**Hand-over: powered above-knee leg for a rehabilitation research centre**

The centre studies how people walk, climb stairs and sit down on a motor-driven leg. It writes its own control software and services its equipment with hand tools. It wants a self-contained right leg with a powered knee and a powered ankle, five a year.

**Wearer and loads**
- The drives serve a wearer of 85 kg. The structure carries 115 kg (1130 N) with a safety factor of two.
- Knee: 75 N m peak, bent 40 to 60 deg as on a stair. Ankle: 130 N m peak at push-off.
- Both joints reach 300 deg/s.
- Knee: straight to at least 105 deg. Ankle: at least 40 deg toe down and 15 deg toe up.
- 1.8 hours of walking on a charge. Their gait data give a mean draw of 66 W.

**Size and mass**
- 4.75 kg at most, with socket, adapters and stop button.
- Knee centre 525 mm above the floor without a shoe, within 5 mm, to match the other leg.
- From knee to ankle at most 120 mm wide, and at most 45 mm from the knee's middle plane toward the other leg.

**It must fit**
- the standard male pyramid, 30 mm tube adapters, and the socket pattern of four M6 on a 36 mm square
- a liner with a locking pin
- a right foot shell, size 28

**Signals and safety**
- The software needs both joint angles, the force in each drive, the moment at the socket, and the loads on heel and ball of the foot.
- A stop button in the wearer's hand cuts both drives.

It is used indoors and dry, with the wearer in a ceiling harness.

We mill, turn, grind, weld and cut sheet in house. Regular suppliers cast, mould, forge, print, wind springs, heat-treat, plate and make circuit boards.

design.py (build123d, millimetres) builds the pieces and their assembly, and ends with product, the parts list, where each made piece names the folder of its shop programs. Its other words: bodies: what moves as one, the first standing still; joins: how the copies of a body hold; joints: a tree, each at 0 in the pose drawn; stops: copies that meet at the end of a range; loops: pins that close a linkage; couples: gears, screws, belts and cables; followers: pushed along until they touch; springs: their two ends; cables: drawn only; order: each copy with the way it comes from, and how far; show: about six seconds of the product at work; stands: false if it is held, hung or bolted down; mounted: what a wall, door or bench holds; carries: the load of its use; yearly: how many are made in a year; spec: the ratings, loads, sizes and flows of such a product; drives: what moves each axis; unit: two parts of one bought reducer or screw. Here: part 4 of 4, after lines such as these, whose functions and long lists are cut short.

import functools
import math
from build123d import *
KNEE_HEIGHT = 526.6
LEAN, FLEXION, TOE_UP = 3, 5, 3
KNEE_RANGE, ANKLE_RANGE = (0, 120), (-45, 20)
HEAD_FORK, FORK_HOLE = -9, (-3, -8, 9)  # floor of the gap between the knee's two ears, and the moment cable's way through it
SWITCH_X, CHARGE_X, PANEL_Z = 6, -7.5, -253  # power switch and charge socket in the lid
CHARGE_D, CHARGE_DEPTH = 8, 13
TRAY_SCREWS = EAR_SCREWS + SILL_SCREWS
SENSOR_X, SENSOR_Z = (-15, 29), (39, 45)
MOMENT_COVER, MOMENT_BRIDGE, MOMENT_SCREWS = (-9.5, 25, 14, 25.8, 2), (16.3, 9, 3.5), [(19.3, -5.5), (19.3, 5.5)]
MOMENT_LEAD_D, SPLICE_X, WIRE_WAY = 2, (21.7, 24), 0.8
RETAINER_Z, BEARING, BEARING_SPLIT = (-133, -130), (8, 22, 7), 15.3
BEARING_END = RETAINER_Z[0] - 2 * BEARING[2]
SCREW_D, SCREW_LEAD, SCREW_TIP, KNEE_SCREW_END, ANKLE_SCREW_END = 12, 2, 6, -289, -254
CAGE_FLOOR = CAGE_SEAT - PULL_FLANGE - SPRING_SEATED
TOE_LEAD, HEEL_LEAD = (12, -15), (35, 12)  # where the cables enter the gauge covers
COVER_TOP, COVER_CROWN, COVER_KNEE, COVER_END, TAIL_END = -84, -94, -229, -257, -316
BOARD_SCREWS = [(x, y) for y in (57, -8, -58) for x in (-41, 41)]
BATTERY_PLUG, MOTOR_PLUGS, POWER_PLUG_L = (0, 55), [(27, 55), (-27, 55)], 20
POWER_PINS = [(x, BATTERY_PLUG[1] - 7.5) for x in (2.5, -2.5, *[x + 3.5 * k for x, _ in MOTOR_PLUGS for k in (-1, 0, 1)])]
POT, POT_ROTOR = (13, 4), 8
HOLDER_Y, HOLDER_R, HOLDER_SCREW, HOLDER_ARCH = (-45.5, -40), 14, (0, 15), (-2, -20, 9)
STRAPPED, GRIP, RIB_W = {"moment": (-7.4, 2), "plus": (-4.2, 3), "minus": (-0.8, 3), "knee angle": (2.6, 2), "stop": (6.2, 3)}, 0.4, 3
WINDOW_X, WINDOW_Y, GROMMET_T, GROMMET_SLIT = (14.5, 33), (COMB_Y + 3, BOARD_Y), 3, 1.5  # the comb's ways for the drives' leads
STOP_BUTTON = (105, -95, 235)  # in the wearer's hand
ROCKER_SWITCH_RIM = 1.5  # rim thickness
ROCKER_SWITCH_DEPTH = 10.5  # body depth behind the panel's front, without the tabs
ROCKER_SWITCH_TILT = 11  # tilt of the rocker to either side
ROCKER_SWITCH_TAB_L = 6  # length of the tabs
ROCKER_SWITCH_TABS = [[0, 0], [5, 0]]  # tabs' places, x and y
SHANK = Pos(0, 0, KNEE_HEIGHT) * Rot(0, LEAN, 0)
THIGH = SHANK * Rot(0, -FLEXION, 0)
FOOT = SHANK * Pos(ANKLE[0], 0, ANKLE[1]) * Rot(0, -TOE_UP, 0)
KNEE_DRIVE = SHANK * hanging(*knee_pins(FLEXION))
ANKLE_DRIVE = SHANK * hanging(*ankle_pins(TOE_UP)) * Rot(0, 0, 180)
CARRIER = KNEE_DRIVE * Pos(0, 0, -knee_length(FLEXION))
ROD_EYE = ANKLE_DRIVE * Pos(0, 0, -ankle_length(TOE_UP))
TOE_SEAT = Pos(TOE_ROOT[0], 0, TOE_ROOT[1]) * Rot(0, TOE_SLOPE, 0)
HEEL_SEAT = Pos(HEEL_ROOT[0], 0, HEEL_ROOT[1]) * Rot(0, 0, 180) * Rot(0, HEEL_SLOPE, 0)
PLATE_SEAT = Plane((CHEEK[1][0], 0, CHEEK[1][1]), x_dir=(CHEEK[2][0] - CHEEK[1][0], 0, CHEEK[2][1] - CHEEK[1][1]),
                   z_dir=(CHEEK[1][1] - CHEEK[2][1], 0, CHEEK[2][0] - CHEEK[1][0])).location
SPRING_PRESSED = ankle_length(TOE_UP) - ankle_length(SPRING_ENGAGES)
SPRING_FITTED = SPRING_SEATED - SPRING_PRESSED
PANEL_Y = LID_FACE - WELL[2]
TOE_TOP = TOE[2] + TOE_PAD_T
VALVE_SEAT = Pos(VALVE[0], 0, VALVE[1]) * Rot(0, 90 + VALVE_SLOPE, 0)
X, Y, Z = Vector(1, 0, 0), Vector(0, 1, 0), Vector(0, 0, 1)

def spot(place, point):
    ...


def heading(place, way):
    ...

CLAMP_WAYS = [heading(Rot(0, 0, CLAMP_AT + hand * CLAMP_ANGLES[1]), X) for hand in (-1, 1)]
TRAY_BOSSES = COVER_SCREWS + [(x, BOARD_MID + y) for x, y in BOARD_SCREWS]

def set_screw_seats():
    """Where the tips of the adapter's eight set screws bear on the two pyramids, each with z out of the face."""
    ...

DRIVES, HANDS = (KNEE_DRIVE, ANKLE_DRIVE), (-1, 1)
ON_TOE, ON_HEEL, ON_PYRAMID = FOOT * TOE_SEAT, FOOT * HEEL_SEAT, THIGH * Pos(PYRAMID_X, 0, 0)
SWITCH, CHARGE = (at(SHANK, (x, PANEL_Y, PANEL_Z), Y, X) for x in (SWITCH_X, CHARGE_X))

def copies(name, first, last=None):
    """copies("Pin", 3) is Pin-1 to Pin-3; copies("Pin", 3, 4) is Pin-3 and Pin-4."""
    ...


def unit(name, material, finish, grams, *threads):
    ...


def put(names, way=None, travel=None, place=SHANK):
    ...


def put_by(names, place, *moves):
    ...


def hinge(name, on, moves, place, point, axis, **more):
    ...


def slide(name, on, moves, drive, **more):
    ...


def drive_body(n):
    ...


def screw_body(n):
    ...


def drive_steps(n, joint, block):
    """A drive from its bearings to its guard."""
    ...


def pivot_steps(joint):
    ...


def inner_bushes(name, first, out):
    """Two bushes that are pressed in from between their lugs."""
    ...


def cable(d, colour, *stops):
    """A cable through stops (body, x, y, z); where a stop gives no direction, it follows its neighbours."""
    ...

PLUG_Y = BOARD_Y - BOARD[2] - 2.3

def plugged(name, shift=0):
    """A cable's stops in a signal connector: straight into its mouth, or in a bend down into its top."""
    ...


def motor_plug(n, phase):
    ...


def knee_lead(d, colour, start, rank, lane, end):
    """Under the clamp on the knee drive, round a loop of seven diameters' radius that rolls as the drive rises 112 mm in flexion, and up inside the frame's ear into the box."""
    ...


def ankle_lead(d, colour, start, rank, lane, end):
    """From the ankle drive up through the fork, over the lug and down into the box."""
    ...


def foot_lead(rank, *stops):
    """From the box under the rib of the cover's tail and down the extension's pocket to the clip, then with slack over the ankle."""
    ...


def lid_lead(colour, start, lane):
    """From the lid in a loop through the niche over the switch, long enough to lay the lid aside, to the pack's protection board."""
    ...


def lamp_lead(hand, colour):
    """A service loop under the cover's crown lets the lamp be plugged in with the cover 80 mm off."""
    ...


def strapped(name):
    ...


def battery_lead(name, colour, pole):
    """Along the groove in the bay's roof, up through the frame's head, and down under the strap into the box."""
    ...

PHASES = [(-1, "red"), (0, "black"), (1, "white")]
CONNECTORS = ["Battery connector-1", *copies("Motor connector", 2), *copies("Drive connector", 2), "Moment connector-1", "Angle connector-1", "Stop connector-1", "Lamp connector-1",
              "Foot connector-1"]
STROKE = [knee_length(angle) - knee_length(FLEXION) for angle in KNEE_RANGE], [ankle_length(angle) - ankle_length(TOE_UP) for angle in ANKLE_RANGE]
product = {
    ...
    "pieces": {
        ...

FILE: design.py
        "Socket plate": unit("prosthetic socket attachment plate with pin lock, four holes of 6.6", "aluminium", "dark grey paint", 60),
        "Foot shell": unit("prosthetic foot shell, right, size 28", "foam", "#c8956a rubber", 240),
    },
    "bodies": {
        "thigh": ["Socket-1"],
        "shank": ["Frame-1", *copies("Joint bush", 2), *copies("Joint bush", 5, 6), *copies("Pivot bush", 3, 4), *copies("Battery liner", 2), *copies("End liner", 2), "Battery-1",
                  *copies("Battery pad", 4), "Battery lid-1", "Power switch-1", "Charge socket-1", "Charge nut-1", *copies("Lid screw", 6),
                  *copies("Knee bumper", 2), "Fork grommet-1", *copies("Lead grommet", 2), "Shank extension-1", "Foot cable clip-1", "Clip screw-1",
                  *copies("Shank dowel", 2), *copies("Shank bolt", 4), "Ankle axle-1", "Ankle set screw-1", "Potentiometer-1", "Potentiometer rotor-2", "Potentiometer holder-1",
                  "Holder insert-1", "Potentiometer lid-1", "Holder screw-1", "Cable strap-1", *copies("Strap screw", 2), "Board tray-1", *copies("Tray screw", len(TRAY_SCREWS)),
                  *copies("Tray insert", len(TRAY_BOSSES)), "Board-1", *copies("Board screw", len(BOARD_SCREWS)), *copies("Amplifier", 2), *copies("Amplifier screw", 4), *CONNECTORS,
                  "Electronics cover-1", "Status lamp-1", *copies("Cover screw", 4), *copies("Tail screw", 2)],
        "foot": ["Ankle member-1", *copies("Joint bush", 3, 4), *copies("Joint bush", 7, 8), *copies("Member bolt", 4), *copies("Member screw", 4), *copies("Ankle cap", 2),
                 *copies("Ankle cap screw", 6), "Potentiometer-2", "Foot fixture-1", "Toe beam-1", "Heel beam-1", *copies("Toe screw", 2), *copies("Heel screw", 2), *copies("Strain gauge", 5, 12), "Toe cover-1",
                 "Heel cover-1", "Toe undercover-1", "Heel undercover-1", *copies("Gauge cover screw", 5), "Foot shell-1"],
        "knee drive": ["Knee clevis-1", "Bearing block-1", "Lead clamp-1", *copies("Lead clamp screw", 2), *copies("Knee pivot screw", 2), *drive_body(1)],
        "knee screw": ["Knee ball screw-1", *screw_body(1)],
        "knee nut": ["Knee ball nut-1", "Nut carrier-1", "Screw tube-1", *copies("Tube screw", 2), *copies("Knee pivot screw", 3, 4)],
        "ankle drive": ["Ankle clevis-1", "Cage collar-1", "Spring cage-1", "Spring-1", *copies("Ankle pivot screw", 2), *drive_body(2)],
        "ankle screw": ["Ankle ball screw-1", *screw_body(2)],
        "ankle nut": ["Ankle ball nut-1", "Coupler-1", "Rod eye-1", *copies("Ankle pivot screw", 3, 4)],
        "pull-down": ["Pull-down-1"],
        "rocker": ["Switch rocker-1"],
    },
    # Every thread in the drives, their pivots and the load-bearing structure takes medium thread locker, and each load cell is shimmed to face its torque pins' holes;
    # the inserts are heat-set
    "joins": [
        *[[bush, seat, "press"] for bush, seat in zip(copies("Joint bush", 8), 2 * (2 * ["Frame-1"] + 2 * ["Ankle member-1"]))],
        *[[bush, seat, "press"] for bush, seat in zip(copies("Pivot bush", 4), ["Outer cheek-1", "Inner cheek-1"] + 2 * ["Frame-1"])],
        *[[pin, "Frame-1", "press"] for pin in copies("Shank dowel", 2)],
        *[[pin, seat, "press"] for pin, seat in zip(copies("Sensor dowel", 4), 2 * ["Outer cheek-1", "Inner cheek-1"])],
        *[[pin, seat, "press"] for pin, seat in zip(copies("Torque pin", 4), 2 * ["Knee clevis-1"] + 2 * ["Ankle clevis-1"])],
        *[[gauge, seat, "glue"] for gauge, seat in zip(copies("Strain gauge", 12), 4 * ["Moment sensor-1"] + 4 * ["Toe beam-1"] + 4 * ["Heel beam-1"])],
        ["Toe undercover-1", "Toe beam-1", "glue"], ["Heel undercover-1", "Heel beam-1", "glue"],
        *[[pad, "Battery lid-1", "glue"] for pad in copies("Battery pad", 2)],
        *[[liner, "Frame-1", "glue"] for liner in copies("Battery pad", 3, 4) + copies("Battery liner", 2) + copies("End liner", 2) + copies("Knee bumper", 2)],
        ["Socket anchor-1", "Socket-1", "glue"], ["Socket valve-1", "Socket-1", "glue"], ["Power switch-1", "Battery lid-1", "snap"],
        *[[grommet, "Board tray-1", "glue"] for grommet in copies("Lead grommet", 2)], ["Fork grommet-1", "Frame-1", "glue"],
        *[[f"Coupling-{n}", shaft, "clamp"] for n, joint in ((1, "Knee"), (2, "Ankle")) for shaft in (f"Motor rotor-{n}", f"{joint} ball screw-1")],
        *[[bush, "Board tray-1", "press"] for bush in copies("Tray insert", len(TRAY_BOSSES))], ["Holder insert-1", "Potentiometer holder-1", "press"],
        *[[socket, "Board-1", "solder"] for socket in CONNECTORS],
        ["Status lamp-1", "Electronics cover-1", "glue"], ["Potentiometer-1", "Potentiometer holder-1", "glue"], ["Potentiometer-2", "Ankle cap-1", "glue"],
        ["Axle cap-1", "Knee axle-1", "glue"],
    ],
    "joints": [
        hinge("knee", "thigh", "shank", SHANK, (0, 0, 0), Y, range=[angle - FLEXION for angle in KNEE_RANGE]),
        hinge("ankle", "shank", "foot", FOOT, (0, 0, 0), -Y, range=[angle - TOE_UP for angle in ANKLE_RANGE]),
        hinge("knee drive swing", "thigh", "knee drive", KNEE_DRIVE, (0, 0, 0), Y),
        slide("knee stroke", "knee drive", "knee nut", KNEE_DRIVE, range=STROKE[0]),
        hinge("knee motor", "knee drive", "knee screw", KNEE_DRIVE, (0, 0, BEARING_END + BEARING[2]), Z),
        hinge("ankle drive swing", "shank", "ankle drive", ANKLE_DRIVE, (0, 0, 0), -Y),
        slide("ankle stroke", "ankle drive", "ankle nut", ANKLE_DRIVE, range=STROKE[1]),
        hinge("ankle motor", "ankle drive", "ankle screw", ANKLE_DRIVE, (0, 0, BEARING_END + BEARING[2]), Z),
        slide("spring travel", "ankle drive", "pull-down", ANKLE_DRIVE, range=[-SPRING_PRESSED, STROKE[1][1]]),
        hinge("power", "shank", "rocker", SWITCH, (0, 0, ROCKER_SWITCH_RIM / 2), Y, range=[0, 2 * ROCKER_SWITCH_TILT], holds_by=["Power switch-1", "Switch rocker-1"]),
    ],
    "loops": [{"between": ["knee nut", "shank"], "at": list(CARRIER.position), "axis": [0, 1, 0]}, {"between": ["ankle nut", "foot"], "at": list(ROD_EYE.position), "axis": [0, 1, 0]}],
    "couples": [{"follows": f"{joint.lower()} motor", "drive": f"{joint.lower()} stroke", "ratio": 360 / SCREW_LEAD, "between": [f"{joint} ball screw-1", f"{joint} ball nut-1"], "unit": True}
                for joint in ("Knee", "Ankle")],
    "followers": [{"joint": "spring travel", "between": ["Pull-down-1", "Coupler-1"], "toward": -1}],
    "stops": [{"joint": "spring travel", "at": -SPRING_PRESSED, "between": ["Pull-down-1", "Cage collar-1"]},
              {"joint": "knee", "at": KNEE_RANGE[0] - FLEXION, "between": ["Knee bumper-1", "Knee clevis-1"]},
              {"joint": "knee", "at": KNEE_RANGE[1] - FLEXION, "between": ["Frame-1", "Inner cheek-1"]},
              *[{"joint": "ankle", "at": angle - TOE_UP, "between": ["Ankle member-1", "Shank extension-1"]} for angle in ANKLE_RANGE]],
    "springs": [{"copy": "Spring-1", "from": ["ankle drive", list(spot(ANKLE_DRIVE, (0, 0, CAGE_FLOOR)))], "to": ["pull-down", list(spot(ANKLE_DRIVE, (0, 0, CAGE_FLOOR + SPRING_FITTED)))]}],
    # 0.12 N m lasting and 0.43 N m at 20 A give 340 and 1220 N in a screw, on cranks of 65 and 66 mm; 13,100 rpm at 29.6 V gives 438 mm/s.
    # The ratings are the motors' own, at the longest lever. With the spring the ankle gives 118 N m at 7 degrees toe up and 130 N m at 11.
    "drives": [{"joint": "knee", "by": ["Motor stator-1", "Motor rotor-1"], "rated": 21, "peak": 75, "speed": 385},
               {"joint": "ankle", "by": ["Motor stator-2", "Motor rotor-2"], "rated": 22, "peak": 80, "speed": 375}],
    # Rails: battery 29.6 V, fused on the board at 25 A. The motors take 5.6 A lasting and 20 A peak each; the controller reads the battery's shunt and holds the pack to 30 A for a second at most.
    # Switched 29.6 V to both amplifiers; 5 V 0.5 A and +-15 V 0.1 A from converters;
    # +-12 V for the bridge amplifiers and 3.3 V for the controller from linear regulators.
    # The power switch, sunk in the battery lid, works the pack's protection board, which cuts every rail. The charge socket beside it goes to that board's charge port, 33.6 V 2 A.
    # Each motor: three phase leads from its amplifier, and a Hall cable (5 V) to its drive connector. Each load cell: a four-core cable to the same connector.
    # The knee drive's five leads flex between the clamp on its housing and the grommet in the tray's comb.
    # Moment bridge and knee potentiometer: a cable each, clamped under the strap with the battery and stop leads; the moment cable also under the gauges' cover.
    # Ankle potentiometer, toe bridge and heel bridge: three cables to the foot connector, clamped under the cover's tail and the clip, and gripped in a slit at their ends.
    # The stop button lies in series with the gate drive of the amplifiers' supply switch. The status lamp hangs on a controller output. There are no brakes and no fan.
    # Signal plugs that are wired differently differ in their number of ways or their series, so that none fits another's socket.
    "cables": [
        battery_lead("minus", "black", POWER_PINS[0][0]), battery_lead("plus", "red", POWER_PINS[1][0]),
        *[lid_lead("blue", (SWITCH_X + tab, PANEL_Y - ROCKER_SWITCH_DEPTH - ROCKER_SWITCH_TAB_L, PANEL_Z), tab + 1) for tab, _ in ROCKER_SWITCH_TABS],
        *[lid_lead(colour, (CHARGE_X + 2 + 0.8 * hand, PANEL_Y - CHARGE_DEPTH, PANEL_Z), hand - 2) for hand, colour in zip(HANDS, ("black", "red"))],
        *[knee_lead(1.8, colour, (2 * k - 0.5, -6, -29.8), 1 + k, MOTOR_PLUGS[0][0] + 3.5 * k, motor_plug(0, k)) for k, colour in PHASES],
        knee_lead(2, "black", (2.6, -6, -28), 3, 19.5, plugged("knee drive", 2.5)),
        knee_lead(2, "white", (0, -12, -15), 4, 16.8, plugged("knee drive", -3)),
        *[ankle_lead(1.8, colour, (2 * k, 6, -29.8), 1 + k, MOTOR_PLUGS[1][0] + 3.5 * k, motor_plug(1, k)) for k, colour in PHASES],
        ankle_lead(2, "black", (0, 6, -27.6), 3, -19.5, plugged("ankle drive", -2.5)),
        ankle_lead(2, "white", (0, 12, -15), 4, -16.8, plugged("ankle drive", 3)),
        cable(MOMENT_LEAD_D, "white", *[("thigh", x, 0, SENSOR_Z[0] - (MOMENT_LEAD_D - GRIP) / 2, -X) for x in (SPLICE_X[1] - 1, MOMENT_BRIDGE[0])], ("thigh", 7, 0, 29, -Z),
              ("thigh", 3, -3, 17), ("shank", -9, -8, 2, -Z), *[("shank", *FORK_HOLE[:2], z, -Z) for z in (HEAD_FORK, HEAD_FORK - GROMMET_T)],
              ("shank", -7.4, -19, -21, -Y), ("shank", -7.4, -29.3, -31, -Z), *strapped("moment"), ("shank", -7.5, PLUG_Y, COVER_TOP + 4, -Z), *plugged("moment")),
        cable(2, "white", *[("shank", 3.5, HOLDER_Y[0] + 1.3, z, -Z) for z in (-POT[0] / 2, -23)], *strapped("knee angle"), ("shank", 5, -34, -68), ("shank", 6.5, PLUG_Y, COVER_TOP, -Z),
              *plugged("knee angle")),
        cable(3, "grey", ("thigh", *spot(THIGH.inverse(), Vector(STOP_BUTTON) + Z * KNEE_HEIGHT), -Z), ("thigh", 88, -85, 140), ("thigh", 40, -66, 35), ("shank", 9, -52, -18),
              ("shank", 6.5, -39, -36), *strapped("stop"), ("shank", 9.5, -37.5, COVER_TOP + 6, -Z), ("shank", 9.5, -35.5, COVER_TOP - 3, -Z), *plugged("stop")),
        lamp_lead(-1, "red"), lamp_lead(1, "black"),
        foot_lead(0, ("foot", -6, -17, 47), ("foot", -2, -34, 35), ("foot", 0, -26, 16, -Z), ("foot", 0, -26, POT[0] / 2, -Z)),
        foot_lead(1, ("foot", 0, -16, 47), ("foot", 12, -39, 34), ("foot", 21, -26, 15), ("foot", *spot(TOE_SEAT, (*TOE_LEAD, TOE_TOP + 3.5)), heading(TOE_SEAT, -Z)),
                  ("foot", *spot(TOE_SEAT, (*TOE_LEAD, TOE_TOP)), heading(TOE_SEAT, -Z))),
        foot_lead(-1, ("foot", -9, -16, 45), ("foot", -9, -32, 26), ("foot", -22, -27, 6), ("foot", -32, -24.5, -9), ("foot", -52, -22.5, -15), ("foot", *spot(HEEL_SEAT, (*HEEL_LEAD, 8)), heading(HEEL_SEAT, -Z)),
                  ("foot", *spot(HEEL_SEAT, (*HEEL_LEAD, 0)), heading(HEEL_SEAT, -Z))),
    ],
    "order": [
        put("Frame-1"), put("Joint bush-1", -Y, 15), put("Joint bush-2", Y, 25), *inner_bushes("Pivot bush", 3, X), *inner_bushes("Joint bush", 5, -X),
        put("Knee bumper-1", -Y, 15), put("Knee bumper-2", Y, 15), put("Fork grommet-1", Z, 35),
        put(copies("Shank dowel", 2), -Z, 15), put("Shank extension-1", -Z, 15), put(copies("Shank bolt", 4), -Z, 45),
        put(copies("Battery pad", 3, 4) + copies("Battery liner", 2) + copies("End liner", 2), Y, 70), put("Battery-1", Y, 70),
        {"group": "lid", "steps": [put("Battery lid-1"), put(copies("Battery pad", 2), -Y, 15), put(["Power switch-1", "Switch rocker-1"], Y, 25), put("Charge socket-1", Y, 20),
                                   put("Charge nut-1", -Y, 20)]}, put("@lid", Y, 25),
        put(copies("Lid screw", 3), -X, 15), put(copies("Lid screw", 4, 6), X, 15),
        *[{"group": f"{side.lower()} cheek", "steps": [put(f"{side} cheek-1"), put(f"Pivot bush-{n}", Y * -hand, 15), put([f"Sensor dowel-{n}", f"Sensor dowel-{n + 2}"], Z, 15, THIGH)]}
          for n, side, hand in ((1, "Outer", -1), (2, "Inner", 1))],
        {"group": "thigh bracket", "steps": [
            put("Moment sensor-1"), put(copies("Strain gauge", 4), -Z, 10, THIGH), put("Pyramid-1", Z, 10, THIGH), put(copies("Pyramid screw", 4), -Z, 25, THIGH),
            put("Moment cover-1", -Z, 15, THIGH), put(copies("Moment cover screw", 2), -Z, 15, THIGH),
            put("@outer cheek", -Z, 15, THIGH), put("@inner cheek", -Z, 15, THIGH), put(copies("Sensor screw", 4), Z, 20, THIGH),
            put("Front plate-1", Z, 10, THIGH * PLATE_SEAT), put(copies("Plate screw", 4), Z, 15, THIGH * PLATE_SEAT)]},
        put("@thigh bracket", Z, 90), put("Knee axle-1", Y, 90), put(copies("Knee set screw", 2), -X, 20, THIGH), put("Axle cap-1", Y, 10),
        {"group": "toe", "steps": [put("Toe beam-1"), put(copies("Strain gauge", 5, 6), Z, 10, ON_TOE), put(copies("Strain gauge", 7, 8), -Z, 10, ON_TOE),
                                   put("Toe undercover-1", -Z, 10, ON_TOE)]},
        {"group": "foot", "steps": [
            put("Foot fixture-1"), put("Heel beam-1", -Z, 15, ON_HEEL), put(copies("Heel screw", 2), -Z, 20, ON_HEEL), put("@toe", Z, 15, ON_TOE),
            put(copies("Toe screw", 2), Z, 30, ON_TOE), put(copies("Strain gauge", 9, 10), Z, 10, ON_HEEL), put(copies("Strain gauge", 11, 12), -Z, 10, ON_HEEL),
            put("Heel undercover-1", -Z, 10, ON_HEEL), put("Toe cover-1", Z, 10, ON_TOE), put("Heel cover-1", Z, 15, ON_HEEL),
            put(copies("Gauge cover screw", 3), Z, 15, ON_TOE), put(copies("Gauge cover screw", 4, 5), Z, 15, ON_HEEL),
            put("Ankle member-1", Z, 15, FOOT), put(copies("Member bolt", 2), Z, 45, FOOT), put(copies("Member bolt", 3, 4), -Z, 25, FOOT),
            put(copies("Member screw", 4), Z, 45, FOOT), *inner_bushes("Joint bush", 3, Z), *inner_bushes("Joint bush", 7, Z)]},
        put("@foot", -Z, 35, FOOT), put("Ankle axle-1", Y, 60), put("Ankle set screw-1", X, 15),

        {"group": "knee drive", "steps": [*drive_steps(1, "Knee", "Bearing block-1"), put("Nut carrier-1", -Z, 145, KNEE_DRIVE),
                                          put("Screw tube-1", -Z, 130, KNEE_DRIVE), put(copies("Tube screw", 2), -Z, 120, KNEE_DRIVE),
                                          put("Lead clamp-1", sum(CLAMP_WAYS, Vector()).normalized(), 15, KNEE_DRIVE),
                                          *[put(f"Lead clamp screw-{k + 1}", way, 15, KNEE_DRIVE) for k, way in enumerate(CLAMP_WAYS)]]},
        put("@knee drive", X, 60), *pivot_steps("Knee"),
        {"group": "ankle drive", "steps": [*drive_steps(2, "Ankle", "Cage collar-1"), put("Coupler-1", -Z, 70, ANKLE_DRIVE), put("Pull-down-1", -Z, 185, ANKLE_DRIVE),
                                           put("Spring-1", -Z, 185, ANKLE_DRIVE), put("Spring cage-1", -Z, 200, ANKLE_DRIVE), put("Rod eye-1", -Z, 20, ANKLE_DRIVE)]},
        put("@ankle drive", -X, 50), *pivot_steps("Ankle"),
        put(["Potentiometer-2", "Potentiometer rotor-2"], -Y, 15), put("Ankle cap-1", -Y, 15), put("Ankle cap-2", Y, 15),
        put(copies("Ankle cap screw", 3), -Y, 20), put(copies("Ankle cap screw", 4, 6), Y, 20), put("Foot cable clip-1", -Y, 15), put("Clip screw-1", -Y, 20),
        put("Potentiometer holder-1", -Y, 25), put("Holder insert-1", -Y, 10), put("Cable strap-1", -Y, 20), put(copies("Strap screw", 2), -Y, 25),
        put(["Potentiometer-1", "Potentiometer rotor-1"], -Y, 10), put("Potentiometer lid-1", -Y, 10), put("Holder screw-1", -Y, 10),
        put("Board tray-1", -Y, 25), put(copies("Tray insert", len(TRAY_BOSSES)), -Y, 20), put(copies("Tray screw", len(TRAY_SCREWS)), -Y, 25),
        {"group": "board", "steps": [put("Board-1"), put(CONNECTORS, -Y, 10), put(copies("Amplifier", 2), -Y, 15), put(copies("Amplifier screw", 4), Y, 10)]},
        put("@board", -Y, 20), put(copies("Board screw", len(BOARD_SCREWS)), -Y, 35), put(copies("Lead grommet", 2), Z, 10),
        {"group": "cover", "steps": [put("Electronics cover-1"), put_by("Status lamp-1", SHANK, -Z * 10, Y * 35)]},
        put("@cover", -Y, 45), put(copies("Cover screw", 4), -Y, 45), put(copies("Tail screw", 2), -Y, 15),
        put("Foot shell-1", -Z, 90, FOOT),
        put("Tube adapter-1", Z, 20, THIGH), *[put(f"Alignment screw-{k + 1}", Z, 15, ON_PYRAMID * seat) for k, seat in enumerate(set_screw_seats()[:4])],
        {"group": "socket", "steps": [put("Socket-1"), put("Socket anchor-1", Z, 220, THIGH), put("Socket valve-1", Z, 15, THIGH * VALVE_SEAT), put("Socket plate-1", -Z, 10, THIGH),
                                      put(copies("Socket spacer", 4), -Z, 20, THIGH), put("Socket pyramid-1", -Z, 10, THIGH), put(copies("Socket screw", 4), -Z, 50, THIGH)]},
        put("@socket", Z, 20, THIGH), *[put(f"Alignment screw-{k + 5}", Z, 15, ON_PYRAMID * seat) for k, seat in enumerate(set_screw_seats()[4:])],
        put(["Stop button-1", "Stop knob-1"], X, 40),
    ],
    "show": [{"move": {"power": 2 * ROCKER_SWITCH_TILT}, "seconds": 0.2}] + [{"move": {"knee": knee, "ankle": ankle}, "seconds": seconds} for knee, ankle, seconds in (
        (14, 10, 0.8), (40, 8, 0.4), (58, -24, 0.5), (64, 10, 0.5), (14, 10, 0.6), (0, 0, 0.4), (14, 10, 0.4), (60, 9, 0.5), (110, -40, 0.9), (55, 10, 0.7), (14, 10, 0.4), (0, 0, 0.4))],
    "stands": False,
    "mounted": ["Socket-1", "Stop button-1"],  # the wearer's thigh and hand
    "carries": [{"on": ["Heel beam-1", "Toe beam-1"], "newtons": 1130, "way": [0, 0, 1]}],  # a wearer of 115 kg
    "spec": {"grams": 4750, "volts": 29.6, "watts": 66, "run_hours": 1.8,
             "loads": [{"joint": "knee", "newton_metres": 75}, {"joint": "ankle", "newton_metres": 130}]},
}
